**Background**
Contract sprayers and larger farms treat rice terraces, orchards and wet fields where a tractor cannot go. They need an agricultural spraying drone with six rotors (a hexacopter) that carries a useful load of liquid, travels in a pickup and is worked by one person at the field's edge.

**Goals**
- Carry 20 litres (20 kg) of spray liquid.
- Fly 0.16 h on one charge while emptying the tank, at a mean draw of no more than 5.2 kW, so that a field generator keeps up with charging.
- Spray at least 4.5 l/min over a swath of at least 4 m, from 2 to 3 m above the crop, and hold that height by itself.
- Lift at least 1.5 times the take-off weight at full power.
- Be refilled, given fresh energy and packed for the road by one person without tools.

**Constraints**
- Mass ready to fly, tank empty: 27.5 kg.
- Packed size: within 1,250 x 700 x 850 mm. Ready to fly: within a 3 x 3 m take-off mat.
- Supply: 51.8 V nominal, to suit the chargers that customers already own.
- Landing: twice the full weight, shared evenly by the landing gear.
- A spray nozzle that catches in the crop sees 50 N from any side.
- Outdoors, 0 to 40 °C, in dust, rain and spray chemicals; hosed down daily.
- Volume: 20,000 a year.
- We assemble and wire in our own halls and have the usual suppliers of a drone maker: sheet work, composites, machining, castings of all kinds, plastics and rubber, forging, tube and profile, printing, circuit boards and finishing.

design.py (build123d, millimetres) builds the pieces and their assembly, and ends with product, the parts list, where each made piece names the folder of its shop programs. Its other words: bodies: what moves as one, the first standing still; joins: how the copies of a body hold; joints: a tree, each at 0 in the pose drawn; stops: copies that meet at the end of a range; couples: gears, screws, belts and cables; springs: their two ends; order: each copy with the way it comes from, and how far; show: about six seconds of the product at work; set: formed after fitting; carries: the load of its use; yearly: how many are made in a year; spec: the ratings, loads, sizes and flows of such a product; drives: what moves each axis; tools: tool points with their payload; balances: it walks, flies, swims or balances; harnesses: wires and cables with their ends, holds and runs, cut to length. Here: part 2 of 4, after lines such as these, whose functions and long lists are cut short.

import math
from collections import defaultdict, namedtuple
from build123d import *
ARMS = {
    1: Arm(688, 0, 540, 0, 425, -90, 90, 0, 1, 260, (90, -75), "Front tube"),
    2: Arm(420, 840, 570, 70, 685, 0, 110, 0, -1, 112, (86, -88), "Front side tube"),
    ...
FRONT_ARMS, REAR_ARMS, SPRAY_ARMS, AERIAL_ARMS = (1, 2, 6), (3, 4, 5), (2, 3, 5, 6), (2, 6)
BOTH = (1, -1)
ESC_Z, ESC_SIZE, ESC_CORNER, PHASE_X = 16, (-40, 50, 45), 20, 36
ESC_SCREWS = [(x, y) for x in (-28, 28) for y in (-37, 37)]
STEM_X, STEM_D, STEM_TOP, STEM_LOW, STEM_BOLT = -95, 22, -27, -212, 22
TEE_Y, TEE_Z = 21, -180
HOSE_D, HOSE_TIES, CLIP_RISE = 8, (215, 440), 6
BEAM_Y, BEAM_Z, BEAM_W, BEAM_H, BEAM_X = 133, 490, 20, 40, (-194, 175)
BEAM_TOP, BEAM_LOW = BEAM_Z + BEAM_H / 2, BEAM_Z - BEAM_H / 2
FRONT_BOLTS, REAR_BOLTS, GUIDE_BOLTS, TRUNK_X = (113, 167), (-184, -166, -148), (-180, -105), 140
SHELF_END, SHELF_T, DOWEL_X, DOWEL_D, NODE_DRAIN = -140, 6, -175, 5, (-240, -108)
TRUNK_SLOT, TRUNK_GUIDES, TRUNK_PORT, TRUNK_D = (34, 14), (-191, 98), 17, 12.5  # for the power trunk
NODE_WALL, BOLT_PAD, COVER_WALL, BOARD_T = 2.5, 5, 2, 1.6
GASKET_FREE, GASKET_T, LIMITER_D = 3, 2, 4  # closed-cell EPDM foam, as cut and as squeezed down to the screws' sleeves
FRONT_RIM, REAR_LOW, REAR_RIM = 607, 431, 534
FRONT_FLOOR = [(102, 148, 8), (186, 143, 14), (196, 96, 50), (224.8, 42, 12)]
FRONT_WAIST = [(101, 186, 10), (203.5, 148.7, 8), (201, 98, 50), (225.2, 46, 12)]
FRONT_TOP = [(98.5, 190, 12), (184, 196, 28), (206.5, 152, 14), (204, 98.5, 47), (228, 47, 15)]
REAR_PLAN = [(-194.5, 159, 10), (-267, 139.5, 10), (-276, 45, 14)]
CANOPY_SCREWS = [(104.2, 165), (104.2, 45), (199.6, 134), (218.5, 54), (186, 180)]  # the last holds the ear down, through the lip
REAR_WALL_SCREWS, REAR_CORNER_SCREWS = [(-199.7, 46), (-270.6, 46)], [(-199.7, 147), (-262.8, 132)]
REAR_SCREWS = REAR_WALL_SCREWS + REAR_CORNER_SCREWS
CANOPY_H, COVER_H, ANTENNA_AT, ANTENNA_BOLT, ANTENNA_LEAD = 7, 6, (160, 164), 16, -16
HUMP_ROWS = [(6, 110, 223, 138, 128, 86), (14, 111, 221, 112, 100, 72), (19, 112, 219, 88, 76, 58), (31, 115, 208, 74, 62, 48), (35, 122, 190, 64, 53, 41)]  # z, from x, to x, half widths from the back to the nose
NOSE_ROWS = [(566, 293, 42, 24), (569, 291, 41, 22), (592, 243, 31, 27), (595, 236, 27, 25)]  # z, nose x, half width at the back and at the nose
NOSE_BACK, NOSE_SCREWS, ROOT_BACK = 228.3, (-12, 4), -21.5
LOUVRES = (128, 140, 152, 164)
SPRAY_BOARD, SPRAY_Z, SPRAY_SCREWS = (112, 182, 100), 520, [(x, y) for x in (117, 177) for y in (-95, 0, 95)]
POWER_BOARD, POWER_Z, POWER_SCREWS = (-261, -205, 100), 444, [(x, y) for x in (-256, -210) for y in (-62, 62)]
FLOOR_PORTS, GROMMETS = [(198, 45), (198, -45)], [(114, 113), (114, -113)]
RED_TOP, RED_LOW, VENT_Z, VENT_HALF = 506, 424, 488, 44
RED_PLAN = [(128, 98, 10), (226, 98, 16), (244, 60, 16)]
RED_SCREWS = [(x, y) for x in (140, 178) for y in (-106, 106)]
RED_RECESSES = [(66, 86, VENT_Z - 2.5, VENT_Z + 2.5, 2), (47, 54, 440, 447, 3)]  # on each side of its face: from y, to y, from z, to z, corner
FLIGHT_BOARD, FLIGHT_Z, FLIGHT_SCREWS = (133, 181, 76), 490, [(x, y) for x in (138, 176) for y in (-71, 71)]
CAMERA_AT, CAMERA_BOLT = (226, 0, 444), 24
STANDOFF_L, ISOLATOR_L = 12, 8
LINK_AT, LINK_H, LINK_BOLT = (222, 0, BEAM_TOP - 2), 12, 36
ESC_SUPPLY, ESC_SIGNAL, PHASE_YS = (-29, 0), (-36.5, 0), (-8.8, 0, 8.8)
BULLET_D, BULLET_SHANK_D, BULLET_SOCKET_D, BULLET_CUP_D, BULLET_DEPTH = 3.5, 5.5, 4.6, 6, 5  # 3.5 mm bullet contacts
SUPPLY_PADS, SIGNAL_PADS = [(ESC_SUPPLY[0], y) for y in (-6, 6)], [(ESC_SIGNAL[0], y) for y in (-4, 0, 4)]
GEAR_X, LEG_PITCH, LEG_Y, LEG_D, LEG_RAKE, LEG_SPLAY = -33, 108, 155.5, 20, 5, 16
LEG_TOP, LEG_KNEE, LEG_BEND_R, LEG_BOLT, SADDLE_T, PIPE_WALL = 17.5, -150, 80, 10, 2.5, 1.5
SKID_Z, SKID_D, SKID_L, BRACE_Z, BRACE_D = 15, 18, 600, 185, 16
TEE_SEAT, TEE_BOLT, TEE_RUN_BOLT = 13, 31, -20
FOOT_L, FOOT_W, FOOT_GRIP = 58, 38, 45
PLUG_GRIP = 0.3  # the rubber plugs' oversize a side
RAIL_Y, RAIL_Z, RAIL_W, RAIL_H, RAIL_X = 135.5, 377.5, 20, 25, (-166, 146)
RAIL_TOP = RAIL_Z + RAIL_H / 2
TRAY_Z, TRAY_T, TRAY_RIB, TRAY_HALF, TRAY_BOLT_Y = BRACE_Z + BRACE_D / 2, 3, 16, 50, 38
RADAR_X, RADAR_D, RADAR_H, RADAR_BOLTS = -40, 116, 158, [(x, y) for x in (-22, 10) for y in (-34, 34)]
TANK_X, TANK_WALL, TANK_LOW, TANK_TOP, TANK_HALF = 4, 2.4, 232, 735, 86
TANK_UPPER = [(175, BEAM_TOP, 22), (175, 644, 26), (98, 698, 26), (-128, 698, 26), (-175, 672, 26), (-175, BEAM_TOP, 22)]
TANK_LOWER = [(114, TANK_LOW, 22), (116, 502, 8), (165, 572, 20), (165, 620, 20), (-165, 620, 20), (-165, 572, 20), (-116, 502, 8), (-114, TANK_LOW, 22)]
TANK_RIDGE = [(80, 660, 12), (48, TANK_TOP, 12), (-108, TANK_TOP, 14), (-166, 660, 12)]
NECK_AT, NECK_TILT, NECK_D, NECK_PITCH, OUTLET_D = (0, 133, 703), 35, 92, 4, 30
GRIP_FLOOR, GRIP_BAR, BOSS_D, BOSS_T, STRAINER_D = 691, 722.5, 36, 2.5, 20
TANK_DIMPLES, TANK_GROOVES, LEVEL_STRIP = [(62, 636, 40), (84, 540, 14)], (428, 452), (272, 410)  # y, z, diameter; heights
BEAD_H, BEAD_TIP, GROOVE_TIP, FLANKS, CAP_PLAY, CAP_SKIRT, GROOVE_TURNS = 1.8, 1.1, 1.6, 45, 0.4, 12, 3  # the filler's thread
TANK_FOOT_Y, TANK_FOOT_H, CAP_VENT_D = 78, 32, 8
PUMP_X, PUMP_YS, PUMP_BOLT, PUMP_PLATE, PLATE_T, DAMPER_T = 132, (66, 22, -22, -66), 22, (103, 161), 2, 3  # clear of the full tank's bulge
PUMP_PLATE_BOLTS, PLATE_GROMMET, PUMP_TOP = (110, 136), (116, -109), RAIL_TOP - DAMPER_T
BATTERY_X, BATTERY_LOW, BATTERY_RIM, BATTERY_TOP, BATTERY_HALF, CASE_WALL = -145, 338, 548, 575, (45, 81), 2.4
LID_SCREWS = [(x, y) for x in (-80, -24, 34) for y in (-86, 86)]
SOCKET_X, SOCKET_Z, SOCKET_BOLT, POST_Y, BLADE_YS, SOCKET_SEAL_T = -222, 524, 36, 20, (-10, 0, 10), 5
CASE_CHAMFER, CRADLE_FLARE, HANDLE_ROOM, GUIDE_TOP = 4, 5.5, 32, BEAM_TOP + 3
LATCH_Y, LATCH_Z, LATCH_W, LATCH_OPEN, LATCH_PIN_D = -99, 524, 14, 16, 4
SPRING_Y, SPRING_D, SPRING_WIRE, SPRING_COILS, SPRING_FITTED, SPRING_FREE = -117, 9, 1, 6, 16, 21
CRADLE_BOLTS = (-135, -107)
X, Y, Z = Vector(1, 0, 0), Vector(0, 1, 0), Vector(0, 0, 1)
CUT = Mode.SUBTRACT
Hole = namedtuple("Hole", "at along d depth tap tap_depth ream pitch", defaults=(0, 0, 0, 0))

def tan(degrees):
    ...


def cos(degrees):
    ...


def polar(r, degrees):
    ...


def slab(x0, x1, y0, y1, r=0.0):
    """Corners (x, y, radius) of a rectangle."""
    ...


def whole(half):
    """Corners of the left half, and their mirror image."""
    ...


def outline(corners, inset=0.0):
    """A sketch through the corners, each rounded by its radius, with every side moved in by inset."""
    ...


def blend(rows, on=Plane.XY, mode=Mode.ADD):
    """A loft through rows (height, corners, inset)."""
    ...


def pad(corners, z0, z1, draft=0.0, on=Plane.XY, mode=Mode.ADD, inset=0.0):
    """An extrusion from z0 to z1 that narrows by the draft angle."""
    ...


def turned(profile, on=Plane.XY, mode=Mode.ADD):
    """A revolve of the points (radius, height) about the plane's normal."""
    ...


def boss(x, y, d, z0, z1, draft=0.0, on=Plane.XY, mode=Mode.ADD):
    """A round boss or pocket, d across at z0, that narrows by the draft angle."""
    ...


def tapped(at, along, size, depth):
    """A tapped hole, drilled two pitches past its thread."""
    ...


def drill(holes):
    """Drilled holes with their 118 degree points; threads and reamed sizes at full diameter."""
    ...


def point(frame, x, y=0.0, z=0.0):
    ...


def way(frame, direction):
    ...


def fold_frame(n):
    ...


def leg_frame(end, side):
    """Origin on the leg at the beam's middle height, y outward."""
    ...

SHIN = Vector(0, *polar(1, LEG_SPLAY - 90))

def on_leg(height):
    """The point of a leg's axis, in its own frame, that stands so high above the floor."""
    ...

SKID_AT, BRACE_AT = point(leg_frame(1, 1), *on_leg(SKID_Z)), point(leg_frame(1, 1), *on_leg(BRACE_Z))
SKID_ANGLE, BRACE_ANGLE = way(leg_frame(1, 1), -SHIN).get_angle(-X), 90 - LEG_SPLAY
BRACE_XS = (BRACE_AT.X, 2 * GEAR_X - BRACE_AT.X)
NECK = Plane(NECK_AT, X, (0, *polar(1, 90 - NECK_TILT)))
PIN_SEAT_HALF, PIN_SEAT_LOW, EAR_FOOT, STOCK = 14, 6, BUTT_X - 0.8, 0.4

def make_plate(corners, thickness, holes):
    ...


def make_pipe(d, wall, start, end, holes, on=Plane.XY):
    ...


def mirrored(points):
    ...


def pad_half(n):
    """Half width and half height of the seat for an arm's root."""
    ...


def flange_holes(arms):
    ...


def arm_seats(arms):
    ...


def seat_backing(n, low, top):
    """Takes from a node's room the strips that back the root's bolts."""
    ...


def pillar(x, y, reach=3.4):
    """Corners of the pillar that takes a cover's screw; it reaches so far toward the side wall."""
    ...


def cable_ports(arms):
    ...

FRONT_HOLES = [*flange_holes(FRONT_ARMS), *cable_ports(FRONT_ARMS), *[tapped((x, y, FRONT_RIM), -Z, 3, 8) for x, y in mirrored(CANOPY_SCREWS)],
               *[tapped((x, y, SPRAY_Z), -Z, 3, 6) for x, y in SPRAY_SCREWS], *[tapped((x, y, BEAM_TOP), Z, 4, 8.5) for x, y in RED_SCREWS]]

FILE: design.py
REAR_HOLES = [*flange_holes(REAR_ARMS), *cable_ports(REAR_ARMS), *[tapped((x, y, REAR_RIM), -Z, 3, 8) for x, y in mirrored(REAR_SCREWS)],
              *[tapped((x, y, POWER_Z), -Z, 3, 6) for x, y in POWER_SCREWS], *[Hole((BEAM_X[0], s * BEAM_Y, BEAM_Z), -X, TRUNK_PORT, 9) for s in BOTH],
              *[Hole((DOWEL_X, s * BEAM_Y, BEAM_LOW), -Z, DOWEL_D - 0.2, SHELF_T + 2, ream=DOWEL_D) for s in BOTH]]
FRONT_LIP, FRONT_FLARE = FRONT_RIM - 3, 1.2


def make_front_node(cast=False):
    floor, waist = BEAM_TOP + NODE_WALL, 535
    with BuildPart(mode=Mode.PRIVATE) as room:
        blend([(floor, whole(FRONT_FLOOR), 2.1), (waist + 1.4, whole(FRONT_WAIST), 2.2), (FRONT_RIM, whole(FRONT_WAIST), 2.2 - FRONT_FLARE)])
        for n in FRONT_ARMS:
            seat_backing(n, BEAM_TOP, ARMS[n].z + pad_half(n)[1])
        for x, y in mirrored(CANOPY_SCREWS):
            pad(pillar(x, y), FRONT_RIM, BEAM_TOP, -0.6, mode=CUT)
        for x, y in SPRAY_SCREWS:
            boss(x, y, 7.4, BEAM_TOP, SPRAY_Z, 2, mode=CUT)
        for x, y in RED_SCREWS:
            boss(x, y, 8.8, BEAM_TOP, BEAM_TOP + 13, 2, mode=CUT)
        for y in (-70, -22, 22, 70):  # ribs
            pad(slab(95, 230, y - 1.2, y + 1.2), BEAM_TOP, floor + 3, 3, mode=CUT)
        pad(slab(186.5, 189.5, -170, 170), BEAM_TOP, floor + 8, 3, mode=CUT)
        for s in BOTH:  # the arms' lift passes through a thicker cheek and the pads under the bolts
            pad([(201.6, s * 84), (215, s * 84), (215, s * 160), (190, s * 160), (190, s * 149), (197, s * 141), (198.4, s * 128), (198.4, s * 100)], FRONT_RIM, BEAM_TOP, -0.6, mode=CUT)
            for x, back in zip(FRONT_BOLTS, (12, 8.5)):  # the first runs into the rear wall
                pad(slab(x - back, x + 8.5, s * (BEAM_Y - 9), s * 160, 2), BEAM_TOP, BEAM_TOP + BOLT_PAD, 3, mode=CUT)
    with BuildPart() as node:
        pad(whole(FRONT_TOP), FRONT_LIP - 0.8, FRONT_RIM, 1)
        for s in BOTH:  # draft for the slides under the lip
            pad([(s * 148, FRONT_LIP - 0.8), (s * 200, FRONT_LIP), (s * 200, FRONT_LIP - 2)], 90, 240, on=Plane.YZ, mode=CUT)
        blend([(BEAM_TOP, whole(FRONT_FLOOR), 0), (waist, whole(FRONT_WAIST), 0), (FRONT_LIP, whole(FRONT_WAIST), -FRONT_FLARE)])
        arm_seats(FRONT_ARMS)
        add(room.part, mode=CUT)
        for (x, y), d in [*((p, 12.3) for p in FLOOR_PORTS), *((p, 14.3) for p in GROMMETS)]:
            boss(x, y, d, floor, BEAM_TOP, 3, mode=CUT)
        for x, y in mirrored([(x, BEAM_Y) for x in FRONT_BOLTS]):
            boss(x, y, 6, BEAM_TOP + BOLT_PAD, BEAM_TOP, 3, mode=CUT)
        for s in BOTH:
            pad(slab(TRUNK_X - 17, TRUNK_X + 17, s * BEAM_Y - 7.2, s * BEAM_Y + 7.2, 7), floor, BEAM_TOP, 3, mode=CUT)
        if not cast:
            drill(FRONT_HOLES)
    return node.part


def make_rear_node(cast=False):
    floor, plan = REAR_LOW + NODE_WALL, whole(REAR_PLAN)
    with BuildPart(mode=Mode.PRIVATE) as room:
        blend([(floor, plan, 3.9), (REAR_RIM, plan, 2.8)])
        for n in REAR_ARMS:
            seat_backing(n, REAR_LOW, ARMS[n].z + pad_half(n)[1])
        for x, y in mirrored(REAR_WALL_SCREWS):
            pad(pillar(x, y), REAR_RIM, REAR_LOW, -0.6, mode=CUT)
        for x, y in mirrored(REAR_CORNER_SCREWS):
            pad(pillar(x, y, 12), REAR_RIM, REAR_LOW, -0.6, mode=CUT)
        for x, y in POWER_SCREWS:
            boss(x, y, 7.4, REAR_LOW, POWER_Z, 2, mode=CUT)
        for y in (-118, 118):  # ribs
            pad(slab(-280, -190, y - 1.5, y + 1.5), REAR_LOW, floor + 14, 2, mode=CUT)
        pad(whole([(-290, 80, 0), (-269, 80, 0), (-271.2, 45, 0)]), REAR_RIM, REAR_LOW, -0.6, mode=CUT)  # thicker behind the rear arm
        for s in BOTH:  # buttresses for the rear arm and the beams' shelves
            blend([(z, slab(-280, x, s * 33.3 - half, s * 33.3 + half), 0) for z, x, half in ((REAR_LOW, -262.2, 3.2), (495, -262.9, 2.6), (REAR_RIM - 5, -269, 2))], mode=CUT)
            pad(slab(BEAM_X[0] - 6.2, -185, s * 105, s * 165), BEAM_TOP + 8, REAR_LOW, -0.6, mode=CUT)
    with BuildPart() as node:
        blend([(REAR_LOW, plan, 1.8), (BEAM_LOW, plan, 0), (REAR_RIM, plan, 0.7)])
        arm_seats(REAR_ARMS)
        for s in BOTH:  # each beam lies on a shelf and butts on a pad, so that the rear rotors' lift passes as a couple
            shelf = slab(BEAM_X[0] - 3, SHELF_END, s * (BEAM_Y - 10), s * (BEAM_Y + 10), 2)
            pad(shelf, BEAM_LOW, BEAM_LOW - SHELF_T, 3)
            pad(shelf, BEAM_LOW, BEAM_LOW + STOCK, 10)
            pad(slab(BEAM_X[0] - 3, BEAM_X[0] + 0.8, s * (BEAM_Y - 13), s * (BEAM_Y + 13)), BEAM_LOW, BEAM_TOP, 0.7)
            for y in (BEAM_Y - 7.6, BEAM_Y + 7.6):
                blend([(BEAM_LOW - SHELF_T, slab(BEAM_X[0] - 3, SHELF_END - 3, s * y - 2, s * y + 2), 0), (REAR_LOW + 2, slab(BEAM_X[0] - 3, BEAM_X[0] + 1, s * y - 1.4, s * y + 1.4), 0)])
            for x in REAR_BOLTS:
                boss(x, s * BEAM_Y, 6.1, BEAM_LOW - SHELF_T, BEAM_LOW + STOCK, 3, mode=CUT)
        add(room.part, mode=CUT)
        boss(*NODE_DRAIN, CAP_VENT_D + 0.25, floor, REAR_LOW, 3, mode=CUT)
        if not cast:
            pad(slab(BEAM_X[0], 0, -170, 170), BEAM_LOW, REAR_RIM, mode=CUT)
            drill(REAR_HOLES)
    return node.part


def cover_screws(points, height, d):
    """Pillars under a cover's roof, with their holes."""
    for x, y in mirrored(points):
        boss(x, y, d, height - 1, 0, 1)
        boss(x, y, LIMITER_D + 0.4, height, 0, 1, mode=CUT)


def hump(wall):
    """The raised middle of the canopy, or the room under it."""
    rows = [(z - wall * (0.8 if z < HUMP_ROWS[-1][0] else 1), whole([(x0, back, 10), (x1 - 33, flank, 14), (x1 - 27, cheek, 0), (x1, cheek - 50 + z * 0.75, 12)]), wall * 0.8)
            for z, x0, x1, back, flank, cheek in HUMP_ROWS]
    blend(rows, mode=CUT if wall else Mode.ADD)


def make_canopy():
    plan = whole(FRONT_TOP)
    with BuildPart() as canopy:
        blend([(0, plan, 0), (CANOPY_H - 1, plan, 0.2), (CANOPY_H, plan, 1.4)])
        hump(0)
        for x in LOUVRES:
            blend([(15, slab(x - 1, x + 1, x / 5 - 118, 118 - x / 5), 0), (31, slab(x - 0.6, x + 0.6, x / 5 - 98, 98 - x / 5), 0)])
        pad(plan, 0, CANOPY_H - COVER_WALL, 3, mode=CUT, inset=COVER_WALL)
        hump(COVER_WALL)
        cover_screws(CANOPY_SCREWS, CANOPY_H, 8.8)
        x, y = ANTENNA_AT
        for s in BOTH:
            for dx, dy, d in ((-ANTENNA_BOLT, 0, 3.5), (ANTENNA_BOLT, 0, 3.5), (0, ANTENNA_LEAD, 11)):
                boss(x + dx, s * (y + dy), d, CANOPY_H, CANOPY_H - COVER_WALL, 2, mode=CUT)
    return canopy.part


NOSE_SEATS = [point(fold_frame(1), x, ROOT_BACK) for x in NOSE_SCREWS]


def make_nose_fairing():
    """Slopes from the canopy down onto the front arm's root."""
    rows = [(z, whole([(NOSE_BACK + (z - NOSE_ROWS[0][0]) * tan(1), back, 3), (x, nose, 3)])) for z, x, back, nose in NOSE_ROWS]
    with BuildPart() as fairing:
        blend([(z, plan, 0) for z, plan in rows])
        with BuildPart(mode=CUT):
            blend([(z - drop, plan, 1.7) for (z, plan), drop in zip(rows, (0, 1.2, 1.2, 1.8))])
            for x, y, z in NOSE_SEATS:
                boss(x, y, 9.4, z, z + 40, -1, mode=CUT)
        for x, y, z in NOSE_SEATS:
            boss(x, y, 9.4, z, NOSE_ROWS[0][0], -1)
            boss(x, y, 6.4, z + COVER_WALL, z + 40, -1, mode=CUT)
            boss(x, y, 3.5, z + COVER_WALL, z, 2, mode=CUT)
    return fairing.part


def make_rear_cover():
    plan = whole(REAR_PLAN)
    (front, rib), (back, _) = REAR_WALL_SCREWS
    with BuildPart() as cover:
        blend([(0, plan, 0.7), (COVER_H - 1, plan, 1), (COVER_H, plan, 2)])
        pad(plan, 0, COVER_H - COVER_WALL, 3, mode=CUT, inset=0.7 + COVER_WALL)
        cover_screws(REAR_SCREWS, COVER_H, 7)
        pad(slab(SOCKET_X - 11.4, SOCKET_X + 11.4, -30.4, 30.4, 3.4), COVER_H, COVER_H - COVER_WALL, 3, mode=CUT)
        for s in BOTH:  # the battery's socket is screwed to the roof between two ribs
            boss(SOCKET_X, s * SOCKET_BOLT, 3.5, COVER_H, COVER_H - COVER_WALL, 2, mode=CUT)
            pad(slab(back + 2.9, front - 2.9, s * rib - 0.7, s * rib + 0.7), COVER_H - 1, 0, 1)
    return cover.part


# Gaskets: outline, its inset, windows with their insets, holes, thickness
FRONT_GASKET = (whole(FRONT_TOP), 0, [(whole(FRONT_WAIST), 10)], [(x, y, LIMITER_D) for x, y in mirrored(CANOPY_SCREWS)], GASKET_FREE)
REAR_GASKET = (whole(REAR_PLAN), 0, [(whole(REAR_PLAN), 11)], [(x, y, LIMITER_D) for x, y in mirrored(REAR_SCREWS)], GASKET_FREE)
AVIONICS_GASKET = (whole(RED_PLAN), -1.5, [(whole(RED_PLAN), 4.5)], [], GASKET_FREE)


def make_gasket(outer, margin, windows, holes, thickness):
    with BuildPart() as gasket:
        pad(outer, 0, thickness, inset=margin)
        for window, inset in windows:
            pad(window, 0, thickness, inset=inset, mode=CUT)
        for x, y, d in holes:
            boss(x, y, d, 0, thickness, mode=CUT)
    return gasket.part


def across_legs(height, y):
    """Where bolts across the left legs, so far along them from the beam, meet the plane y."""
    return [Vector(p.X, y, p.Z) for end in BOTH for p in [point(leg_frame(end, 1), 0, 0, height)]]


BEAM_SECTION = slab(-BEAM_W / 2, BEAM_W / 2, BEAM_LOW, BEAM_TOP, 2), slab(-7.5, 7.5, BEAM_LOW + 5, BEAM_TOP - 5, 2)
BEAM_HOLES = [*[Hole(p, -Y, 4.5, BEAM_W + 1) for s in BOTH for p in across_legs(s * LEG_BOLT, BEAM_W / 2)],
              *[tapped((x, 0, BEAM_TOP), -Z, 5, 7) for x in FRONT_BOLTS], *[tapped((x, 0, BEAM_LOW), Z, 5, 7) for x in REAR_BOLTS],
              *[tapped((x, 0, BEAM_TOP), -Z, 4, 7) for x in GUIDE_BOLTS], Hole((DOWEL_X, 0, BEAM_LOW), Z, DOWEL_D - 0.2, 7, ream=DOWEL_D)]
# Each bolt through a rail has a crush sleeve, which goes in through one wall
RAIL_SLEEVES = {"Short crush sleeve": (across_legs(on_leg(RAIL_Z).Z, RAIL_W / 2), Y, RAIL_W),
                "Long crush sleeve": ([(x, 0, RAIL_TOP) for x in (*CRADLE_BOLTS, *PUMP_PLATE_BOLTS)], Z, RAIL_H)}
RAIL_HOLES = [Hole(at, -side, d, depth) for seats, side, across in RAIL_SLEEVES.values() for d, depth in ((4.5, across + 1), (6.1, PIPE_WALL + 1)) for at in seats]


def make_side_beam():
    with BuildPart() as beam:
        pad(BEAM_SECTION[0], *BEAM_X, on=Plane.YZ)
        pad(BEAM_SECTION[1], *BEAM_X, on=Plane.YZ, mode=CUT)
        with BuildSketch(Plane.XY.offset(BEAM_TOP)):
            with Locations((TRUNK_X, 0)):
                SlotOverall(*TRUNK_SLOT)
        extrude(amount=-8, mode=CUT)
        drill(BEAM_HOLES)
    return beam.part


def make_side_rail():
    section = slab(-RAIL_W / 2, RAIL_W / 2, RAIL_TOP - RAIL_H, RAIL_TOP, 2)
    with BuildPart() as rail:
        pad(section, *RAIL_X, on=Plane.YZ)
        pad(section, *RAIL_X, on=Plane.YZ, mode=CUT, inset=PIPE_WALL)
        drill(RAIL_HOLES)
    return rail.part


PLATE_PLAN = whole([(128, 113, 6), (188, 113, 6), (200, 98, 6), *RED_PLAN[1:]])
STANDOFFS = [*FLIGHT_SCREWS, *mirrored([(LINK_AT[0], LINK_BOLT)])]
PLATE_HOLES = [*[(x, y, 4.5) for x, y in RED_SCREWS], *[(x, y, 4.2) for x, y in STANDOFFS], *[(x, y, 14) for x, y in FLOOR_PORTS]]


def make_avionics_plate():
    return make_plate(PLATE_PLAN, PLATE_T, PLATE_HOLES)


VENT = [(RED_PLAN[-1][0] + x, slab(-VENT_HALF, VENT_HALF, VENT_Z - 3.5, VENT_Z + 3.5, 3), -x * tan(2)) for x in (-4, 40)]
VENT_BACK = Plane((RED_PLAN[-1][0] - COVER_WALL - (RED_TOP - VENT_Z) / 40, 0, VENT_Z), Y, (-40, 0, 1))


def red_body(wall):
    with BuildPart() as body:
        chin = [(132, 92, 10), (218, 92, 16), (240, 56, 16)]
        blend([(RED_TOP, whole(RED_PLAN), wall), (RED_TOP - 40, whole(RED_PLAN), wall + 1), (RED_LOW + 8 + wall / 2, whole(chin), wall), (RED_LOW + wall, whole(chin), 6 + wall / 2)])
        pad(slab(210 - wall, 260, -42 - wall, 42 + wall, 5 + wall), RED_LOW - 1 + wall, CAMERA_AT[2] + wall, 5, mode=CUT)
    return body.part


def red_recesses():
    """Shallow sinkings beside the vent and the camera, run out forward."""
    with BuildPart() as recesses:
        for (y0, y1, z0, z1, r), s in ((recess, s) for recess in RED_RECESSES for s in BOTH):
            pad(slab(s * y0, s * y1, z0, z1, r), RED_PLAN[1][0], RED_PLAN[-1][0] + 40, -1, Plane.YZ)
        add(red_body(0.7), mode=CUT)
    return recesses.part


def make_avionics_housing():
    with BuildPart() as housing:
        add(red_body(0))
        for x, y in RED_SCREWS:
            pad(slab(x - 7, x + 7, y - 13 * math.copysign(1, y), y + 6 * math.copysign(1, y), 4), RED_TOP, RED_TOP - 3, 3)
            boss(x, y, 6.3, RED_TOP - 3, RED_TOP, 1, mode=CUT)
        add(red_body(COVER_WALL), mode=CUT)
        blend(VENT, Plane.YZ, CUT)
        add(red_recesses(), mode=CUT)
        x, _, z = CAMERA_AT
        for y, d in ((-CAMERA_BOLT, 3.5), (CAMERA_BOLT, 3.5), (0, 10.4)):
            boss(x, y, d, z + COVER_WALL, z, 2, mode=CUT)
    return housing.part


# ---------------------------------------------------------------- landing gear
LEG_END = on_leg(SKID_Z) - SHIN * TEE_SEAT
LEG_ACROSS = X.cross(SHIN)
LEG_HOLES = [*[Hole((0, LEG_D / 2, z), -Y, 4.5, LEG_D + 1) for z in (LEG_BOLT, -LEG_BOLT, on_leg(RAIL_Z).Z)],
             Hole((0, LEG_D / 2, on_leg(RAIL_Z).Z), -Y, 6.1, 3),
             Hole(on_leg(BRACE_Z) - SHIN * TEE_RUN_BOLT + X * (LEG_D / 2), -X, 4.5, LEG_D + 1),
             Hole(on_leg(SKID_Z) - SHIN * TEE_BOLT + LEG_ACROSS * (LEG_D / 2), -LEG_ACROSS, 4.8, LEG_D + 1)]
SKID_HOLES = [Hole((s * (SKID_AT.X - GEAR_X - TEE_RUN_BOLT), 0, SKID_D / 2), -Z, 4.5, SKID_D + 1) for s in BOTH]
BRACE_HALF = BRACE_AT.Y - TEE_SEAT
BRACE_ACROSS = way(leg_frame(1, 1), X)
BRACE_HOLES = [*[Hole(Y * s * (BRACE_AT.Y - TEE_BOLT) + BRACE_ACROSS * (BRACE_D / 2), -BRACE_ACROSS, 4.5, BRACE_D + 1) for s in BOTH],
               *[Hole((0, s * TRAY_BOLT_Y, BRACE_D / 2), -Z, 4.5, BRACE_D + 1) for s in BOTH],
               *[Hole((0, s * TRAY_BOLT_Y, -BRACE_D / 2), Z, 6.1, 3) for s in BOTH]]
# Bolt heads on the round tubes bear on sleeves, whose ends stand so far from the tube's axis
LEG_SLEEVE, BRACE_SLEEVE = 18, 14
LEG_SEAT, BRACE_SEAT = (length - math.sqrt((d / 2 - PIPE_WALL) ** 2 - 3 ** 2) for d, length in ((LEG_D, LEG_SLEEVE), (BRACE_D, BRACE_SLEEVE)))
TEE_RUN, TEE_BRANCH, TEE_FLAT, TEE_WALL, TEE_SPLIT = (-28, 20), 42, 14, 3, 0.2


def make_leg():
    with BuildPart() as leg:
        with BuildLine(Plane.YZ):
            FilletPolyline((0, LEG_TOP), (0, LEG_KNEE), (LEG_END.Y, LEG_END.Z), radius=LEG_BEND_R)
        with BuildSketch(Plane.XY.offset(LEG_TOP)):
            Circle(LEG_D / 2)
            Circle(LEG_D / 2 - PIPE_WALL, mode=CUT)
        sweep()
        drill(LEG_HOLES)
    return leg.part


def make_skid():
    return make_pipe(SKID_D, PIPE_WALL, -SKID_L / 2, SKID_L / 2, SKID_HOLES, Plane.YZ)


def make_cross_brace():
    return make_pipe(BRACE_D, PIPE_WALL, -BRACE_HALF, BRACE_HALF, BRACE_HOLES, Plane.ZX)


def make_leg_saddle():
    """Half a seat for the leg, which lies along y."""
    with BuildPart() as saddle:
        blend([(0, slab(-7, 7, -18.5, 18.5, 2), 0), (5, slab(-11.5, 11.5, -18.8, 18.8, 2), 0), (11, slab(-12.8, 12.8, -19.2, 19.2, 2), 0)])
        boss(SADDLE_T + LEG_D / 2, 0, LEG_D, -25, 25, on=Plane.ZX, mode=CUT)
        for s in BOTH:
            boss(0, s * LEG_BOLT, 4.7, 4, 0, 2, mode=CUT)
    return saddle.part


def tee_bolts(angle):
    """Seats of the bolt through the run, and of the bolt through the branch."""
    return [(TEE_RUN_BOLT, 0, TEE_FLAT), (*polar(TEE_BOLT, angle), TEE_FLAT)]


def tee_branch(angle):
    return Plane((0, 0, 0), (*polar(1, angle + 90), 0), (*polar(1, angle), 0))


def tee_troughs(run_d, branch_d, angle, mode=Mode.ADD):
    (start, end), r, b = TEE_RUN, run_d / 2, branch_d / 2
    turned([(0, start - 2), (r, start), (r, end), (0, end + 2)], Plane.YZ, mode)
    turned([(0, 0), (b - 3, 0), (b - 1.2, TEE_SEAT - 0.2), (b, TEE_SEAT), (b, TEE_BRANCH), (0, TEE_BRANCH + 2)], tee_branch(angle), mode)


def make_tee_half(run_d, branch_d, angle):
    """Half of a clamp round a tube along x and the end of the tube that meets it."""
    (start, end), r, b = TEE_RUN, run_d / 2, branch_d / 2
    with BuildPart() as tee:
        turned([(0, start), (r, start), (r + TEE_WALL, start + 1.5), (r + TEE_WALL, end - 1.5), (r, end), (0, end)], Plane.YZ)
        turned([(0, 0), (b, 0), (b + 2.8, TEE_SEAT), (b + 2.8, TEE_BRANCH - 1.5), (b, TEE_BRANCH), (0, TEE_BRANCH)], tee_branch(angle))
        for x, y, z in tee_bolts(angle):
            boss(x, y, 10, 6, z, 4)
            boss(x, y, 4.6, z, 2, 1, mode=CUT)
        tee_troughs(run_d, branch_d, angle, CUT)
        split(bisect_by=Plane.XY.offset(TEE_SPLIT))
    return tee.part


def make_skid_tee(hand):
    return make_tee_half(SKID_D, LEG_D, hand * SKID_ANGLE)


def make_brace_tee(hand):
    return make_tee_half(LEG_D, BRACE_D, hand * BRACE_ANGLE)


def make_foot():
    """Pushed over the skid's end, which lies along z."""
    section = slab(-FOOT_W / 2, FOOT_W / 2, -SKID_Z, SKID_Z, 8)
    with BuildPart() as foot:
        blend([(0, section, 0), (FOOT_L - 4, section, 0), (FOOT_L, section, 4)])
        boss(0, 0, SKID_D - 0.5, 0, FOOT_GRIP, mode=CUT)
        for s in BOTH:
            boss(FOOT_L / 3, 0, 10, s * SKID_Z, s * (SKID_Z - 1), 45, Plane.ZX, CUT)
            pad(slab(s * 12, s * 16, -7, 7, 1.8), 0, 24, 1, mode=CUT)
    return foot.part


TRAY_BOLTS = [(x, s * TRAY_BOLT_Y) for x in BRACE_XS for s in BOTH]
TANK_SOCKET_BOLTS = [(TANK_X, s * 26) for s in BOTH]
HORN_X, HORN_Y, HORN_GAP, HORN_KNEE, HORN_FLARE = 34, 114.5, 0.7, 72, 30  # guides that centre the tank's bottom before its valve enters


def horn(at, heading, catch):
    """An upright blade whose edge stands at a point, and leans away above its knee so that it catches from so far off."""
    top = HORN_KNEE + catch / tan(HORN_FLARE)
    rows = [(z, slab(edge, catch + 4 + (top - z) * tan(2), -(half := 1.1 + (top - z) * tan(0.55)), half), 0) for z, edge in ((TRAY_T, -0.7), (HORN_KNEE, 0), (top, catch))]
    blend(rows, Plane(Pos(*at) * Rot(Z=heading)))


def make_tray():
    """Lies on the cross braces, with the radar under it and the tank's socket on it."""
    plan = slab(BRACE_XS[1] - 12, BRACE_XS[0] + 12, -TRAY_HALF, TRAY_HALF, 8)
    with BuildPart() as tray:
        pad(plan, 0, TRAY_T, 3)
        pad(slab(HORN_X - 12, HORN_X + 12, -HORN_Y - 32, HORN_Y + 32, 5), 0, TRAY_T, 3)
        horn((TANK_X + TANK_HALF + HORN_GAP, 0), 0, 10)
        pad(slab(HORN_X - 6, HORN_X + 6, -2.8, 2.8), 0, -TRAY_RIB, 1)  # ties the two ribs, and takes the gate
        for s in BOTH:
            horn((HORN_X, s * HORN_Y), s * 90, 22)
            horn((TANK_X - TANK_HALF - HORN_GAP, s * 30), 180, 14)
            x = HORN_X + s * 6
            blend([(0, slab(x - 1.3, x + 1.3, -HORN_Y - 30, HORN_Y + 30), 0), (-TRAY_RIB, slab(x - 1, x + 1, -HORN_Y, HORN_Y), 0)])
        for y in (-46.5, 46.5):
            blend([(TRAY_T, slab(BRACE_XS[1] - 4, BRACE_XS[0] + 4, y - 1.3, y + 1.3), 0), (15, slab(BRACE_XS[1] + 50, BRACE_XS[0] - 70, y - 1, y + 1), 0)])
        for y in (-16, 16):
            blend([(TRAY_T, slab(BRACE_XS[1] - 4, -20, y - 1.2, y + 1.2, 0.6), 0), (12, slab(BRACE_XS[1] + 50, -30, y - 1, y + 1, 0.6), 0)])
        for x, y in TANK_SOCKET_BOLTS:
            boss(x, y, 7, TRAY_T, 11, 1)
            boss(x, y, 2.4, 11, 2, 0.5, mode=CUT)
        for x, y in [*TRAY_BOLTS, *((RADAR_X + x, y) for x, y in RADAR_BOLTS)]:
            boss(x, y, 4.7, TRAY_T, 0, 2, mode=CUT)
        boss(RADAR_X - 30, 0, 16, TRAY_T, 0, 2, mode=CUT)
    return tray.part


PUMP_PLATE_PLAN = slab(*PUMP_PLATE, -RAIL_Y - 9, RAIL_Y + 9, 5)
DAMPER_PLAN = slab(-28, 28, -20, 20, 8)
DAMPER_HOLES = [(-PUMP_BOLT, 0, 4.5), (PUMP_BOLT, 0, 4.5), (0, 0, 16)]
PUMP_PLATE_HOLES = [(*PLATE_GROMMET, 14), *[(x, s * RAIL_Y, 4.5) for x in PUMP_PLATE_BOLTS for s in BOTH], *[(PUMP_X + x, y, d) for y in PUMP_YS for x, _, d in DAMPER_HOLES]]


def make_pump_plate():
    return make_plate(PUMP_PLATE_PLAN, PLATE_T, PUMP_PLATE_HOLES)


def make_pump_damper():
    return make_plate(DAMPER_PLAN, DAMPER_T, DAMPER_HOLES)


# ---------------------------------------------------------------- tank
def inside(steps, wall):
    """Steps (height, inset) of a skin that ends in a flat top, moved in by the wall."""
    points = [Vector(*step) for step in steps]
    ways = [(b - a).normalized() for a, b in zip(points, points[1:])]
    return [tuple(p + Z.cross(a + b) * (wall / (1 + a.dot(b))))[:2] for p, a, b in zip(points, ways[:1] + ways, ways + [Y])]


def helical(r, tip, half_turns, start, mode=Mode.ADD):
    """The filler's trapezoidal thread, with its tip at radius r."""
    depth = BEAD_H + 0.3
    foot = tip / 2 + depth * tan(FLANKS / 2)
    with BuildPart(mode=Mode.PRIVATE) as half:
        with BuildLine():
            Helix(NECK_PITCH, NECK_PITCH / 2, r)
        sweep(Plane.XZ * outline([(r - depth, -foot), (r, -tip / 2), (r, tip / 2), (r - depth, foot)]), is_frenet=True)
    for k in range(half_turns):
        add(start * Pos(Z=k * NECK_PITCH / 2) * Rot(Z=180 * k) * half.part, mode=mode)

def tank_body(wall, past=0.0):
    """The tank's outside, or with a wall its inside; past lengthens the neck."""
    with BuildPart() as body:
        for profile, half, edge in ((TANK_UPPER, 92, 18), (TANK_LOWER, TANK_HALF, 15), (TANK_RIDGE, 24, 7)):
            draft = (half - edge) * tan(1)
            steps = inside([(0, 0), *((half - edge + edge * cos(90 - a), edge - (edge - draft) * cos(a)) for a in (0, 30, 60, 90))], wall)[1:]
            blend([*((-x, profile, inset) for x, inset in steps[::-1]), (0, profile, wall), *((x, profile, inset) for x, inset in steps)], Plane.YZ)
        r = NECK_D / 2 - wall
        turned([(0, past), (r, past), (r, -19 - 0.4 * wall), (r + 10, -29 - 0.4 * wall), (r + 10, -52), (0, -52)], NECK)
        blend([(z, slab(-84, 84, -158, 110, 50), inset) for z, inset in inside([(670, 0), (706, 20), (713, 28), (716, 38)], wall)])
        blend([(z, slab(-33, 33, -131, 66, 16), inset) for z, inset in inside([(710, 0), (722, 12)], wall)])
        grip = [(-82, GRIP_FLOOR, 8), (20, GRIP_FLOOR, 8), (36, GRIP_BAR, 3), (-98, GRIP_BAR, 3)]
        blend([(-100, grip, -wall - 1.9), (0, grip, -wall), (100, grip, -wall - 1.9)], Plane.YZ, CUT)
        for s in BOTH:
            for y0, y1, z0, z1 in ((-76, -48, 260, 400), (48, 76, 260, 400), (-22, 22, 290, 490)):  # stiffening flutes
                blend([(s * (x - wall), slab(y0, y1, z0, z1, 11), inset - wall / 4) for x, inset in ((82, 6), (87, -3))], Plane.YZ, CUT)
            for (y, z, d), hand in ((dimple, hand) for dimple in TANK_DIMPLES for hand in BOTH):
                boss(hand * y, z, d + wall / 2, s * (92.5 - wall), s * (90 - wall), 60, Plane.YZ, CUT)
            for z in TANK_GROOVES:
                section = [(119, -13), (113.5, -2), (113.5, 2), (119, 13)]
                blend([(x, [(s * (y - wall - abs(x) * tan(0.6)), z + dz + math.copysign(wall / 4, dz)) for y, dz in section], 0) for x in (-90, 0, 90)], Plane.YZ, CUT)
        blend([(y, slab(-19, 19, *LEVEL_STRIP, 14), inset) for y, inset in inside([(110, 0), (119, 9)], wall)], Plane.XZ)
        turned([(0, TANK_LOW - 3 + wall), (25 - wall / 3, TANK_LOW - 3 + wall), (33 - wall / 3, TANK_LOW + 3 + wall), (0, TANK_LOW + 3 + wall)])  # sump
        if not wall:
            helical(r + BEAD_H, BEAD_TIP, 3, NECK.location * Pos(Z=-CAP_SKIRT + NECK_PITCH * 135 / 360 - 0.25) * Rot(Z=135))
    return body.part


TANK_HOLES = [Hole((0, 0, TANK_LOW - 3), Z, BOSS_D, 5)]


def make_tank():
    with BuildPart() as tank:
        add(tank_body(0))
        add(tank_body(TANK_WALL, 1), mode=CUT)
        drill(TANK_HOLES)
    return tank.part


def make_tank_cap(cast=False):
    """z = 0 is the neck's end."""
    bore, r = NECK_D / 2 + CAP_PLAY, NECK_D / 2 + 5
    with BuildPart() as cap:
        turned([(0, 2), (bore, 2), (bore + 0.13, 1 - CAP_SKIRT), (bore + 1, -CAP_SKIRT), (r, -CAP_SKIRT), (r - 0.4, 3), (r - 2, 4.5), (0, 4.5)])
        for k in range(16):
            pad(slab(r - 1.5, r + 2, -1.3, 1.3), -CAP_SKIRT, 2, 1.5, Plane.XY.rotated((0, 0, 22.5 * k)))
        boss(0, 0, CAP_VENT_D, 4.5, 2, mode=CUT)  # for the valve that lets air in
        if not cast:
            helical(bore + BEAD_H, GROOVE_TIP, 2 * GROOVE_TURNS, Pos(Z=-CAP_SKIRT - NECK_PITCH), CUT)
    return cap.part


def make_tank_foot():
    """A hollow foot, hot-plate welded under the tank; it keeps the outlet valve 4 mm off the ground."""
    plan = slab(-66, 66, -17, 17, 8)
    with BuildPart() as foot:
        pad(plan, 2, -TANK_FOOT_H, 3)
        pad(plan, 2, 2.5 - TANK_FOOT_H, 3, mode=CUT, inset=2.5)
        pad([(-70, 70 * tan(1)), (0, 0), (70, 70 * tan(1)), (70, 5), (-70, 5)], -20, 20, on=Plane.XZ, mode=CUT)
    return foot.part


# ---------------------------------------------------------------- battery
CASE_PLAN = slab(-BATTERY_HALF[0], BATTERY_HALF[0], -BATTERY_HALF[1], BATTERY_HALF[1], 7)
LID_PLAN = slab(-94, 46, -92, 92, 9)
PLUG_X, BUTTON_AT, BUTTON_D, BEZEL_D, HANDLE_Y = SOCKET_X - BATTERY_X, (-28, 0), 14, 28, 55
CUSHION_T, PACK_TOP = 6, BATTERY_TOP - COVER_WALL - 4  # the lid squeezes a foam cushion onto the pack


def case_body(top, wall, mode=Mode.ADD):
    """The case's tub or its room, chamfered below so that it finds the cradle."""
    knee = BATTERY_LOW + CASE_CHAMFER + 0.4 * wall
    inset = wall + (top - knee) * tan(0.55)
    blend([(top, CASE_PLAN, wall), (knee, CASE_PLAN, inset), (BATTERY_LOW + wall, CASE_PLAN, inset + CASE_CHAMFER - 0.6 * wall)], mode=mode)


def make_battery_case():
    shelf = BATTERY_RIM - CASE_WALL
    with BuildPart() as case:
        case_body(shelf, 0)
        pad(LID_PLAN, BATTERY_RIM, shelf, 1)
        pad(slab(-14, 14, -103, -85, 4), BATTERY_RIM, shelf, 3)  # tab under the latch
        for x in (-9, 9):
            blend([(shelf, slab(x - 0.8, x + 0.8, -101, -80), 0), (shelf - 11, slab(x - 0.6, x + 0.6, -81.5, -80), 0)])
        case_body(BATTERY_RIM, CASE_WALL, CUT)
        pad(slab(PLUG_X - 11.4, PLUG_X + 11.4, -30.4, 30.4, 3), shelf, BATTERY_RIM, 3, mode=CUT)
        for x, y in LID_SCREWS:
            boss(x, y, 3.4, shelf, BATTERY_RIM, 2, mode=CUT)
    return case.part


def make_battery_lid():
    rim, roof = BATTERY_RIM + GASKET_T, BATTERY_TOP - COVER_WALL
    with BuildPart() as lid:
        blend([(rim, LID_PLAN, 0), (BATTERY_TOP - 3, LID_PLAN, 0.8), (BATTERY_TOP, LID_PLAN, 3)])
        blend([(rim, LID_PLAN, 2), (BATTERY_TOP - 3.6, LID_PLAN, 2.8), (roof, LID_PLAN, 4)], mode=CUT)
        for x, y in LID_SCREWS:
            boss(x, y, 6, BATTERY_RIM, roof + 0.3, -0.6)
            pad(slab(x - 0.7, x + 0.7, y, y + math.copysign(4.5, y)), rim + 1, roof - 2, -0.5)
            boss(x, y, 2.4, BATTERY_RIM, BATTERY_RIM + 11, 0.5, mode=CUT)
        for _, y in mirrored([(0, HANDLE_Y + s * 6) for s in BOTH]):  # ribs that carry the handle
            pad(slab(-91.9, 43.9, y - 0.7, y + 0.7), roof + 0.2, roof - 9, 0.7)
        for x, y, d in ((0, HANDLE_Y, 4.6), (0, -HANDLE_Y, 4.6), (*BUTTON_AT, BUTTON_D + 0.5)):
            boss(x, y, d, BATTERY_TOP, roof, 2, mode=CUT)
    return lid.part


HANDLE_ROWS = [(z, slab(-4.5, 4.5, -HANDLE_Y - 4.5, HANDLE_Y + 4.5, 4), inset) for z, inset in ((0, -0.4), (HANDLE_ROOM + 5, 0), (HANDLE_ROOM + 7.2, 0.7), (HANDLE_ROOM + 8, 2))]
HANDLE_GAP = [(-HANDLE_Y + 4.4, 0, 0), (HANDLE_Y - 4.4, 0, 0), (HANDLE_Y - 5.2, HANDLE_ROOM, 5), (-HANDLE_Y + 5.2, HANDLE_ROOM, 5)]


def make_battery_handle():
    with BuildPart() as handle:
        blend(HANDLE_ROWS)
        pad(HANDLE_GAP, -6, 6, on=Plane.YZ, mode=CUT)
        pad(slab(-2.1, 2.1, 5.2 - HANDLE_Y, HANDLE_Y - 5.2, 1), HANDLE_ROOM - 8, HANDLE_ROOM + 5.6, 1.5, mode=CUT)
        for s in BOTH:
            boss(0, s * HANDLE_Y, 3.6, 0, HANDLE_ROOM + 4, 0.5, mode=CUT)
    return handle.part


def make_battery_cradle():
    with BuildPart() as cradle:
        pad(whole([(-54, 90, 8), (-8, RAIL_Y + 9, 8), (54, RAIL_Y + 9, 8)]), RAIL_TOP + 3, RAIL_TOP, 3)
        pad(CASE_PLAN, RAIL_TOP, BATTERY_LOW - 3, 1, inset=-2.2)
        for x in (-12, 10, 32):
            blend([(RAIL_TOP, slab(x - 1.3, x + 1.3, -118, 118), 0), (BATTERY_LOW + 8, slab(x - 0.85, x + 0.85, -83.5, 83.5), 0)])
        mouth = RAIL_TOP + 3
        throat = mouth - CRADLE_FLARE / tan(30)
        blend([(mouth, CASE_PLAN, -2.6 - CRADLE_FLARE), (throat, CASE_PLAN, -2.5), (throat - 2, CASE_PLAN, -1)])
        blend([(mouth, CASE_PLAN, 0.5 - CRADLE_FLARE), (throat, CASE_PLAN, 0.6), (BATTERY_LOW, CASE_PLAN, 1.45)], mode=CUT)
        for y in (-40, 40):
            pad(slab(-26, 26, y - 24, y + 24, 8), BATTERY_LOW, BATTERY_LOW - 3, 3, mode=CUT)
        for x, y in mirrored([(x - BATTERY_X, RAIL_Y) for x in CRADLE_BOLTS]):
            boss(x, y, 4.7, RAIL_TOP, RAIL_TOP + 3, 2, mode=CUT)
    return cradle.part


GUIDE_HOLES = [Hole((-LATCH_W / 2 - 4, LATCH_Y, LATCH_Z), X, LATCH_PIN_D, LATCH_W + 9)]


def make_bay_guide(cast=False):
    """Ties the beams together, and parts the battery's bay from the tank's."""
    top = GUIDE_TOP
    with BuildPart() as guide:
        pad(slab(-49, 56, -BEAM_Y - 9, BEAM_Y + 9, 6), BEAM_TOP, top, 3)
        pad(CASE_PLAN, top, top + 18, 1, inset=-3.4)
        blend([(BEAM_TOP, CASE_PLAN, -0.3), (top + 15, CASE_PLAN, -0.6), (top + 18, CASE_PLAN, -1.8)], mode=CUT)
        for s in BOTH:  # cheeks for the latch, and a peg for its spring
            pad(slab(s * (LATCH_W / 2 + 0.2), s * (LATCH_W / 2 + 3.8), LATCH_Y - 7, LATCH_Y + 7, 1), top, LATCH_Z + 6.5, 0.6)
        boss(0, SPRING_Y, 5, top, top + 3, 8)
        for x, y in mirrored([(x - BATTERY_X, BEAM_Y) for x in GUIDE_BOLTS]):
            boss(x, y, 10, top, BEAM_TOP + BOLT_PAD, 3)
            boss(x, y, 4.8, BEAM_TOP + BOLT_PAD, BEAM_TOP, 2, mode=CUT)
        if not cast:
            drill(GUIDE_HOLES)
    return guide.part


LATCH_SEAT, LATCH_HOOK, LATCH_HEEL = GUIDE_TOP + SPRING_FITTED - LATCH_Z, BATTERY_RIM + 0.6 - LATCH_Z, -28
HEEL_LOW = (GUIDE_TOP - LATCH_Z) / cos(LATCH_OPEN) - LATCH_HEEL * tan(LATCH_OPEN)
# y and z from the pivot: the toe that stops it shut, the hook with its ramp, the thumb tab, and the heel that stops it open
LATCH_PROFILE = [(8, GUIDE_TOP - LATCH_Z, 0), (12, GUIDE_TOP - LATCH_Z, 0), (5.5, -0.5, 2), (5.5, 5.5, 4), (-5, 5.5, 2), (-5, LATCH_HOOK, 0.6), (1, LATCH_HOOK, 0), (1, LATCH_HOOK + 1, 0),
                 (-5.5, 43, 5), (-12, 53, 1), (-15, 51, 1), (-9, 42, 3), (-9, LATCH_SEAT + 3.5, 1.5), (LATCH_HEEL, LATCH_SEAT + 3.5, 3), (LATCH_HEEL, HEEL_LOW, 0),
                 (LATCH_HEEL + 3, HEEL_LOW, 0), (LATCH_HEEL + 3, LATCH_SEAT, 1), (-9.5, LATCH_SEAT, 1), (-4, -5.5, 4), (4, -5.5, 2)]


def make_battery_latch():
    """A sprung hook that the battery's tab pushes aside on its way down."""
    with BuildPart() as latch:
        blend([(x, LATCH_PROFILE, abs(x) * tan(0.6)) for x in (-LATCH_W / 2, 0, LATCH_W / 2)], Plane.YZ)
        boss(0, SPRING_Y - LATCH_Y, 4.5, LATCH_SEAT + 1, LATCH_SEAT - 3, 8)
        boss(0, 0, LATCH_PIN_D + 0.2, -LATCH_W, LATCH_W, on=Plane.YZ, mode=CUT)
        for s in BOTH:
            pad([(-6, LATCH_HOOK + 2.6, 0.6), (-2.4, LATCH_HOOK + 2.6, 0.6), (-6, 37, 0.6)], s * LATCH_W / 2, s * 1.6, 1, Plane.YZ, CUT)
    return latch.part


# One gasket closes the lid and the plug's window; the battery squeezes the other round each blade and over the terminal screws
BATTERY_GASKET = (LID_PLAN, 0, [(CASE_PLAN, CASE_WALL + 1), (slab(PLUG_X - 11, PLUG_X + 11, -30, 30, 3), 0)], [(x, y, 6) for x, y in LID_SCREWS], GASKET_FREE)
SOCKET_SEAL = (slab(-15, 15, -33, 33, 5), 0, [(slab(-7.2, 7.2, y - 1.5, y + 1.5, 0.5), 0) for y in BLADE_YS], [], SOCKET_SEAL_T)


# ---------------------------------------------------------------- boards
def board_plan(size, r=3):
    return slab(size[0], size[1], -size[2], size[2], r)


def make_speed_controller():
    return make_plate(board_plan(ESC_SIZE, ESC_CORNER), BOARD_T, [*[(x, y, 3.2) for x, y in ESC_SCREWS], *[(x, y, 3.75) for x, y in SUPPLY_PADS], *[(PHASE_X, y, BULLET_SOCKET_D) for y in PHASE_YS]])


def make_power_board():
    return make_plate(board_plan(POWER_BOARD), BOARD_T, [*[(x, y, 3.2) for x, y in POWER_SCREWS], *[(SOCKET_X, s * POST_Y, 5.3) for s in BOTH]])


def make_spray_board():
    return make_plate(board_plan(SPRAY_BOARD), BOARD_T, [(x, y, 3.2) for x, y in SPRAY_SCREWS])


def make_flight_board():
    return make_plate(board_plan(FLIGHT_BOARD), BOARD_T, [(x, y, 3.2) for x, y in FLIGHT_SCREWS])


POST_D, POST_L, POST_PAD_D, POST_WASHER_T = 12, SOCKET_Z - POWER_Z - BOARD_T, 17, 1.2


def make_power_post():
    r = POST_D / 2
    with BuildPart() as post:
        turned([(0, 0), (r - 0.5, 0), (r, 0.5), (r, POST_L - 0.5), (r - 0.5, POST_L), (0, POST_L)])
        drill([tapped((0, 0, 0), Z, 5, 11), tapped((0, 0, POST_L), -Z, 5, 11)])
    return post.part


# ---------------------------------------------------------------- bought parts
def make_round(*profile):
    with BuildPart() as piece:
        turned(profile)
    return piece.part


def make_ring(bore, d, height):
    return make_round(*slab(bore / 2, d / 2, 0, height))


def make_snap_valve():
    return make_round((0, 0), (3.5, 0), (CAP_VENT_D / 2 + 0.7, 2), (CAP_VENT_D / 2, 2), (CAP_VENT_D / 2, 4.5), (7, 4.5), (6, 6), (0, 6))


def make_o_ring(bore, cord):
    with BuildPart() as ring:
        Torus((bore + cord) / 2, cord / 2)
    return ring.part


def make_screw(size):
    kind, sizes = size.split()
    d, length = map(float, sizes.lstrip("M").split("x"))
    with BuildPart() as screw:
        head = {"ISO4762": [(0.75 * d + 0.5, 0), (0.75 * d + 0.5, d)], "ISO7380": [(0.9 * d, 0), (0.9 * d, 0.15 * d), (0.45 * d, 0.55 * d)],
                "TAPPING": [(0.95 * d, 0), (0.95 * d, 0.45 * d), (0.6 * d, 0.8 * d)]}[kind]
        turned([(0, -length), (d / 2, -length), (d / 2, 0), *head, (0, head[-1][1])])
        with BuildSketch(Plane.XY.offset(head[-1][1])):
            RegularPolygon(0.36 * d, 6)
        extrude(amount=-0.4 * d, mode=CUT)
    return screw.part


def make_nut(d, flats, height, collar=0.0):
    with BuildPart() as nut:
        with BuildSketch():
            RegularPolygon(flats / 2, 6, major_radius=False)
        extrude(amount=height)
        if collar:
            boss(0, 0, flats - 0.4, height, height + collar)
        boss(0, 0, d, 0, height + collar, mode=CUT)
    return nut.part


def make_nozzle():
    """Nozzle body with hose barb, M10 shank and diaphragm check valve; z = 0 is its shoulder."""
    with BuildPart() as nozzle:
        turned([(0, 26), (2.6, 26), (2.6, 16), (5, 16), (5, 0), (9, 0), (9, -5), (7, -7), (7, -34), (0, -34)])
        turned([(0, 0), (6, 0), (6, 10), (9.5, 11), (9.5, 22), (0, 22)], Plane.YZ.shift_origin((0, 0, -15)))
        boss(0, 0, 3.5, 26, -34, mode=CUT)
    return nozzle.part


def make_spray_tip():
    """Bayonet cap with a 110 degree flat fan tip."""
    with BuildPart() as tip:
        turned([(7, -28), (12, -28), (12, -42), (9, -45), (5, -45), (4, -51), (0.5, -51), (1.75, -34), (7, -34)])
        for s in BOTH:
            pad(slab(-2, 2, s * 11, s * 18, 1), -30, -42)
    return tip.part


def make_hose_clip():
    with BuildPart() as clip:
        pad(slab(-9, 9, -CLIP_RISE, 1.5 - CLIP_RISE), -5, 5)
        boss(0, 0, HOSE_D + 3, -5, 5)
        boss(0, 0, HOSE_D, -5, 5, mode=CUT)
    return clip.part


def make_hose_tee():
    """Push-in tee, 8 mm above and 6 mm to each side, on a clip round the stem."""
    with BuildPart() as tee:
        turned(slab(STEM_D / 2, STEM_D / 2 + 2, -2, 10))
        pad(slab(-3, 3, STEM_D / 2 + 1, TEE_Y), 0, 8)
        boss(TEE_Y, 0, 11, -16, 16, on=Plane.YZ)
        boss(0, TEE_Y, 13, 0, 20)
        boss(TEE_Y, 0, 4, -16, 16, on=Plane.YZ, mode=CUT)
        boss(0, TEE_Y, 5, 0, 20, mode=CUT)
    return tee.part


def make_pump():
    """Brushless diaphragm pump; z = 0 is its mounting face, the inlet points down and the outlet forward."""
    with BuildPart() as pump:
        pad(slab(-27, 27, -19, 19, 8), 0, -8)
        boss(0, 0, 37, -8, -50)
        pad(slab(-22, 22, -21, 21, 7), -50, -90)
        boss(0, 0, 9, -90, -102)
        boss(0, -75, 10, 20, 30, on=Plane.YZ)
        for s in BOTH:
            boss(s * PUMP_BOLT, 0, 4, 0, -8, mode=CUT)
        boss(0, -58, 4, 22, 12, on=Plane.YZ, mode=CUT)
    return pump.part


METER_OUTLETS = {2: ((14, 96, 5), Y), 6: ((14, -96, 5), -Y), 3: ((9, 96, -8), Y), 5: ((9, -96, -8), -Y)}


def make_flow_meter():
    """Four-channel electromagnetic meter that plugs onto the pumps' outlets."""
    with BuildPart() as meter:
        pad(slab(0, 24, -88, 88, 3), -15, 11)
        for y in PUMP_YS:
            boss(y, 0, 10, 0, 8, on=Plane.YZ, mode=CUT)
            pad(slab(y - 7, y + 7, 8, 23, 3), 0, 4, on=Plane.YZ)
            boss(y, 17, 4.5, 0, 4, on=Plane.YZ, mode=CUT)
        for at, out in METER_OUTLETS.values():
            boss(0, 0, 10, 0, -12, on=Plane(at, z_dir=out))
    return meter.part


SUCTION_YS = (33, 11, -11, -33)


def make_strainer():
    """A cage that screws into the outlet valve and comes out with it; the mesh in its windows is left out."""
    with BuildPart() as strainer:
        turned([(8, -7), (STRAINER_D / 2, -7), (STRAINER_D / 2, 0), (13, 0), (12, 42, 4), (0, 42), (0, 40), (8, 40)])
        for k in range(6):
            pad(slab(5, 20, -3, 3), 1.5, 36, on=Plane.XY.rotated((0, 0, 60 * k)), mode=CUT)
    return strainer.part


def make_outlet_valve():
    """Screws into the tank from below by its hexagon; z = 0 is its sealing face."""
    with BuildPart() as valve:
        with BuildSketch():
            RegularPolygon(20.5, 6, major_radius=False)
        extrude(amount=-4)
        turned([(0, 9), (OUTLET_D / 2, 9), (OUTLET_D / 2, 0), (8, 0), (8, -19.5), (7, -21), (0, -21)])
        turned([(0, 9), (STRAINER_D / 2, 9), (STRAINER_D / 2, 1), (6, 1), (6, -21), (0, -21)], mode=CUT)
    return valve.part


def make_tank_socket():
    """Takes the tank's valve, senses the level, and feeds four barbs; z = 0 is the tray's top."""
    with BuildPart() as socket:
        boss(0, 0, 36, 0, 24)
        pad(slab(-6, 6, -32, 32, 5), 8, 11)
        pad(slab(12, 26, -40, 40, 3), 10, 23)
        for y in SUCTION_YS:
            boss(y, 17, 9, 26, 34, on=Plane.YZ)
        turned([(0, 6), (12, 6), (12, 20), (14.5, 24), (0, 24)], mode=CUT)
        for _, y in TANK_SOCKET_BOLTS:
            boss(0, y, 3.4, 8, 11, mode=CUT)
    return socket.part


def make_radar():
    r = RADAR_D / 2
    with BuildPart() as radar:
        turned([(0, 0), (r - 8, 0), (r, -12, 6), (r - 2, -RADAR_H, 22), (0, -RADAR_H)])
        turned([(0, -34), (r - 3, -34), (r - 5, 3 - RADAR_H, 19), (0, 3 - RADAR_H)], mode=CUT)
        boss(0, 0, 10, -34, -18, mode=CUT)
        boss(0, 0, 3, -RADAR_H, 4 - RADAR_H, mode=CUT)  # vent
        boss(-30, 0, 12, 0, 8)
        for x, y in RADAR_BOLTS:
            boss(x, y, 4, 0, -11, mode=CUT)
    return radar.part


def make_radar_scanner():
    with BuildPart() as scanner:
        turned([(0, -18), (4.97, -18), (4.97, -34.1), (22, -34.1), (22, -44), (0, -44)])
        pad(slab(-5, 5, -42, 42, 2), -44, 22 - RADAR_H)
    return scanner.part


def make_camera():
    """Forward camera between two lamps; z = 0 is its mounting face."""
    with BuildPart() as camera:
        pad(slab(-11, 11, -37, 37, 4), 0, -20)
        boss(0, 0, 10, 0, 5)
        for y, d, reach in ((0, 16, 16), (-26, 13, 14), (26, 13, 14)):
            boss(y, -10.5, d, 10, reach, on=Plane.YZ)
        for s in BOTH:
            boss(0, s * CAMERA_BOLT, 3, 0, -8, mode=CUT)
    return camera.part


def make_air_unit():
    """Radio for the control link and the camera's picture; z = 0 is the face that the plate cools."""
    with BuildPart() as unit:
        pad(slab(-14, 14, -30, 30, 3), 0, -LINK_H)
        pad(slab(-5, 5, -LINK_BOLT - 4, LINK_BOLT + 4, 3), PLATE_T - STANDOFF_L, -LINK_H)
        for s in BOTH:
            boss(0, s * LINK_BOLT, 3.4, 0, -LINK_H, mode=CUT)
    return unit.part


def make_antenna():
    with BuildPart() as antenna:
        turned([(0, 0), (26, 0), (25.7, 5), (24.8, 5.2), (24.8, 6.3), (25.6, 6.5), (25, 17, 3), (18, 20, 2), (14, 66, 3), (0, 66)])
        for s in BOTH:
            boss(s * ANTENNA_BOLT, 0, 3, 0, 8, mode=CUT)
    return antenna.part


def make_cell_pack():
    """Fourteen pouch cells under their management board, with its button and blade plug."""
    floor = BATTERY_LOW + CASE_WALL
    with BuildPart() as pack:
        cells = slab(-40.4, 40.4, -76.4, 76.4, 4)
        blend([(floor, cells, 3), (floor + 3, cells, 0), (BATTERY_RIM + 3, cells, 0)])
        pad(slab(PLUG_X - 14, PLUG_X + 14, -34, 34, 4), BATTERY_RIM + GASKET_T, BATTERY_RIM + 5)
        pad(slab(PLUG_X - 11, 38, -45, 45, 3), BATTERY_RIM + 3, PACK_TOP)
        pad(slab(PLUG_X - 11, PLUG_X + 11, -30, 30, 3), BATTERY_RIM - CASE_WALL, BATTERY_RIM + 3)
        boss(*BUTTON_AT, BUTTON_D, PACK_TOP, BATTERY_TOP + 1)
        boss(*BUTTON_AT, BEZEL_D, PACK_TOP, BATTERY_TOP - COVER_WALL - GASKET_T)
        for y in BLADE_YS:
            pad(slab(PLUG_X - 7, PLUG_X + 7, y - 1, y + 1), BATTERY_RIM - CASE_WALL, BATTERY_RIM + 14, mode=CUT)
    return pack.part


def make_battery_socket():
    with BuildPart() as socket:
        pad(slab(-11, 11, -30, 30, 3), 0, 18)
        pad(slab(-15, 15, -42, 42, 4), 10, 16)
        for y in BLADE_YS:
            pad(slab(-7, 7, y - 1, y + 1), 18, 33)
        for s in BOTH:
            boss(0, s * POST_Y, 5.3, 0, 2, mode=CUT)
            boss(0, s * POST_Y, 11, 2, 18, mode=CUT)
            boss(0, s * SOCKET_BOLT, 3, 16, 11, mode=CUT)
    return socket.part


def make_end_plug(w, h, bore_w, bore_h, r):
    """A soft plug, larger than the bore."""
    with BuildPart() as plug:
        pad(slab(-w / 2, w / 2, -h / 2, h / 2, 2), 0, 2.5, 20, Plane.YZ)
        pad(slab(-bore_w / 2, bore_w / 2, -bore_h / 2, bore_h / 2, r), 0, -4.5, on=Plane.YZ, inset=-PLUG_GRIP)
    return plug.part


# ---------------------------------------------------------------- where each copy stands, and the order of assembly
PLACES, BODIES, JOINS, ORDER = defaultdict(list), defaultdict(list, frame=[]), [], []
# Machine screws that have neither thread lock nor a lock nut are bought with a nylon patch, which spares the plastics
SCREWS = {"Screw M3x6": "ISO7380 M3x6", "Screw M3x14": "ISO7380 M3x14", "Hub screw, thread lock": "ISO4762 M3x12", "Screw M4x10, thread lock": "ISO7380 M4x10",
          "Screw M4x12": "ISO7380 M4x12", "Bolt M4x25": "ISO4762 M4x25", "Bolt M4x35": "ISO4762 M4x35", "Bolt M4x50": "ISO4762 M4x50", "Bolt M4x55": "ISO4762 M4x55",
          "Screw M5x10, thread lock": "ISO4762 M5x10", "Screw M5x12, thread lock": "ISO4762 M5x12", "Root screw, thread lock": "ISO4762 M5x16", "Blade bolt, thread lock": "ISO7380 M6x16",
          "Retainer screw, thread lock": "ISO7380 M6x12", "Tapping screw": "TAPPING 2.9x9.5", "Handle screw": "TAPPING 4.2x13"}
M3X6, M3X14, M3X12, M4X10, M4X12, M4X25, M4X35, M4X50, M4X55, M5X10, M5X12, M5X16, M6X16, M6X12, TAPPER, HANDLE_SCREW = SCREWS
WORLD = Location()
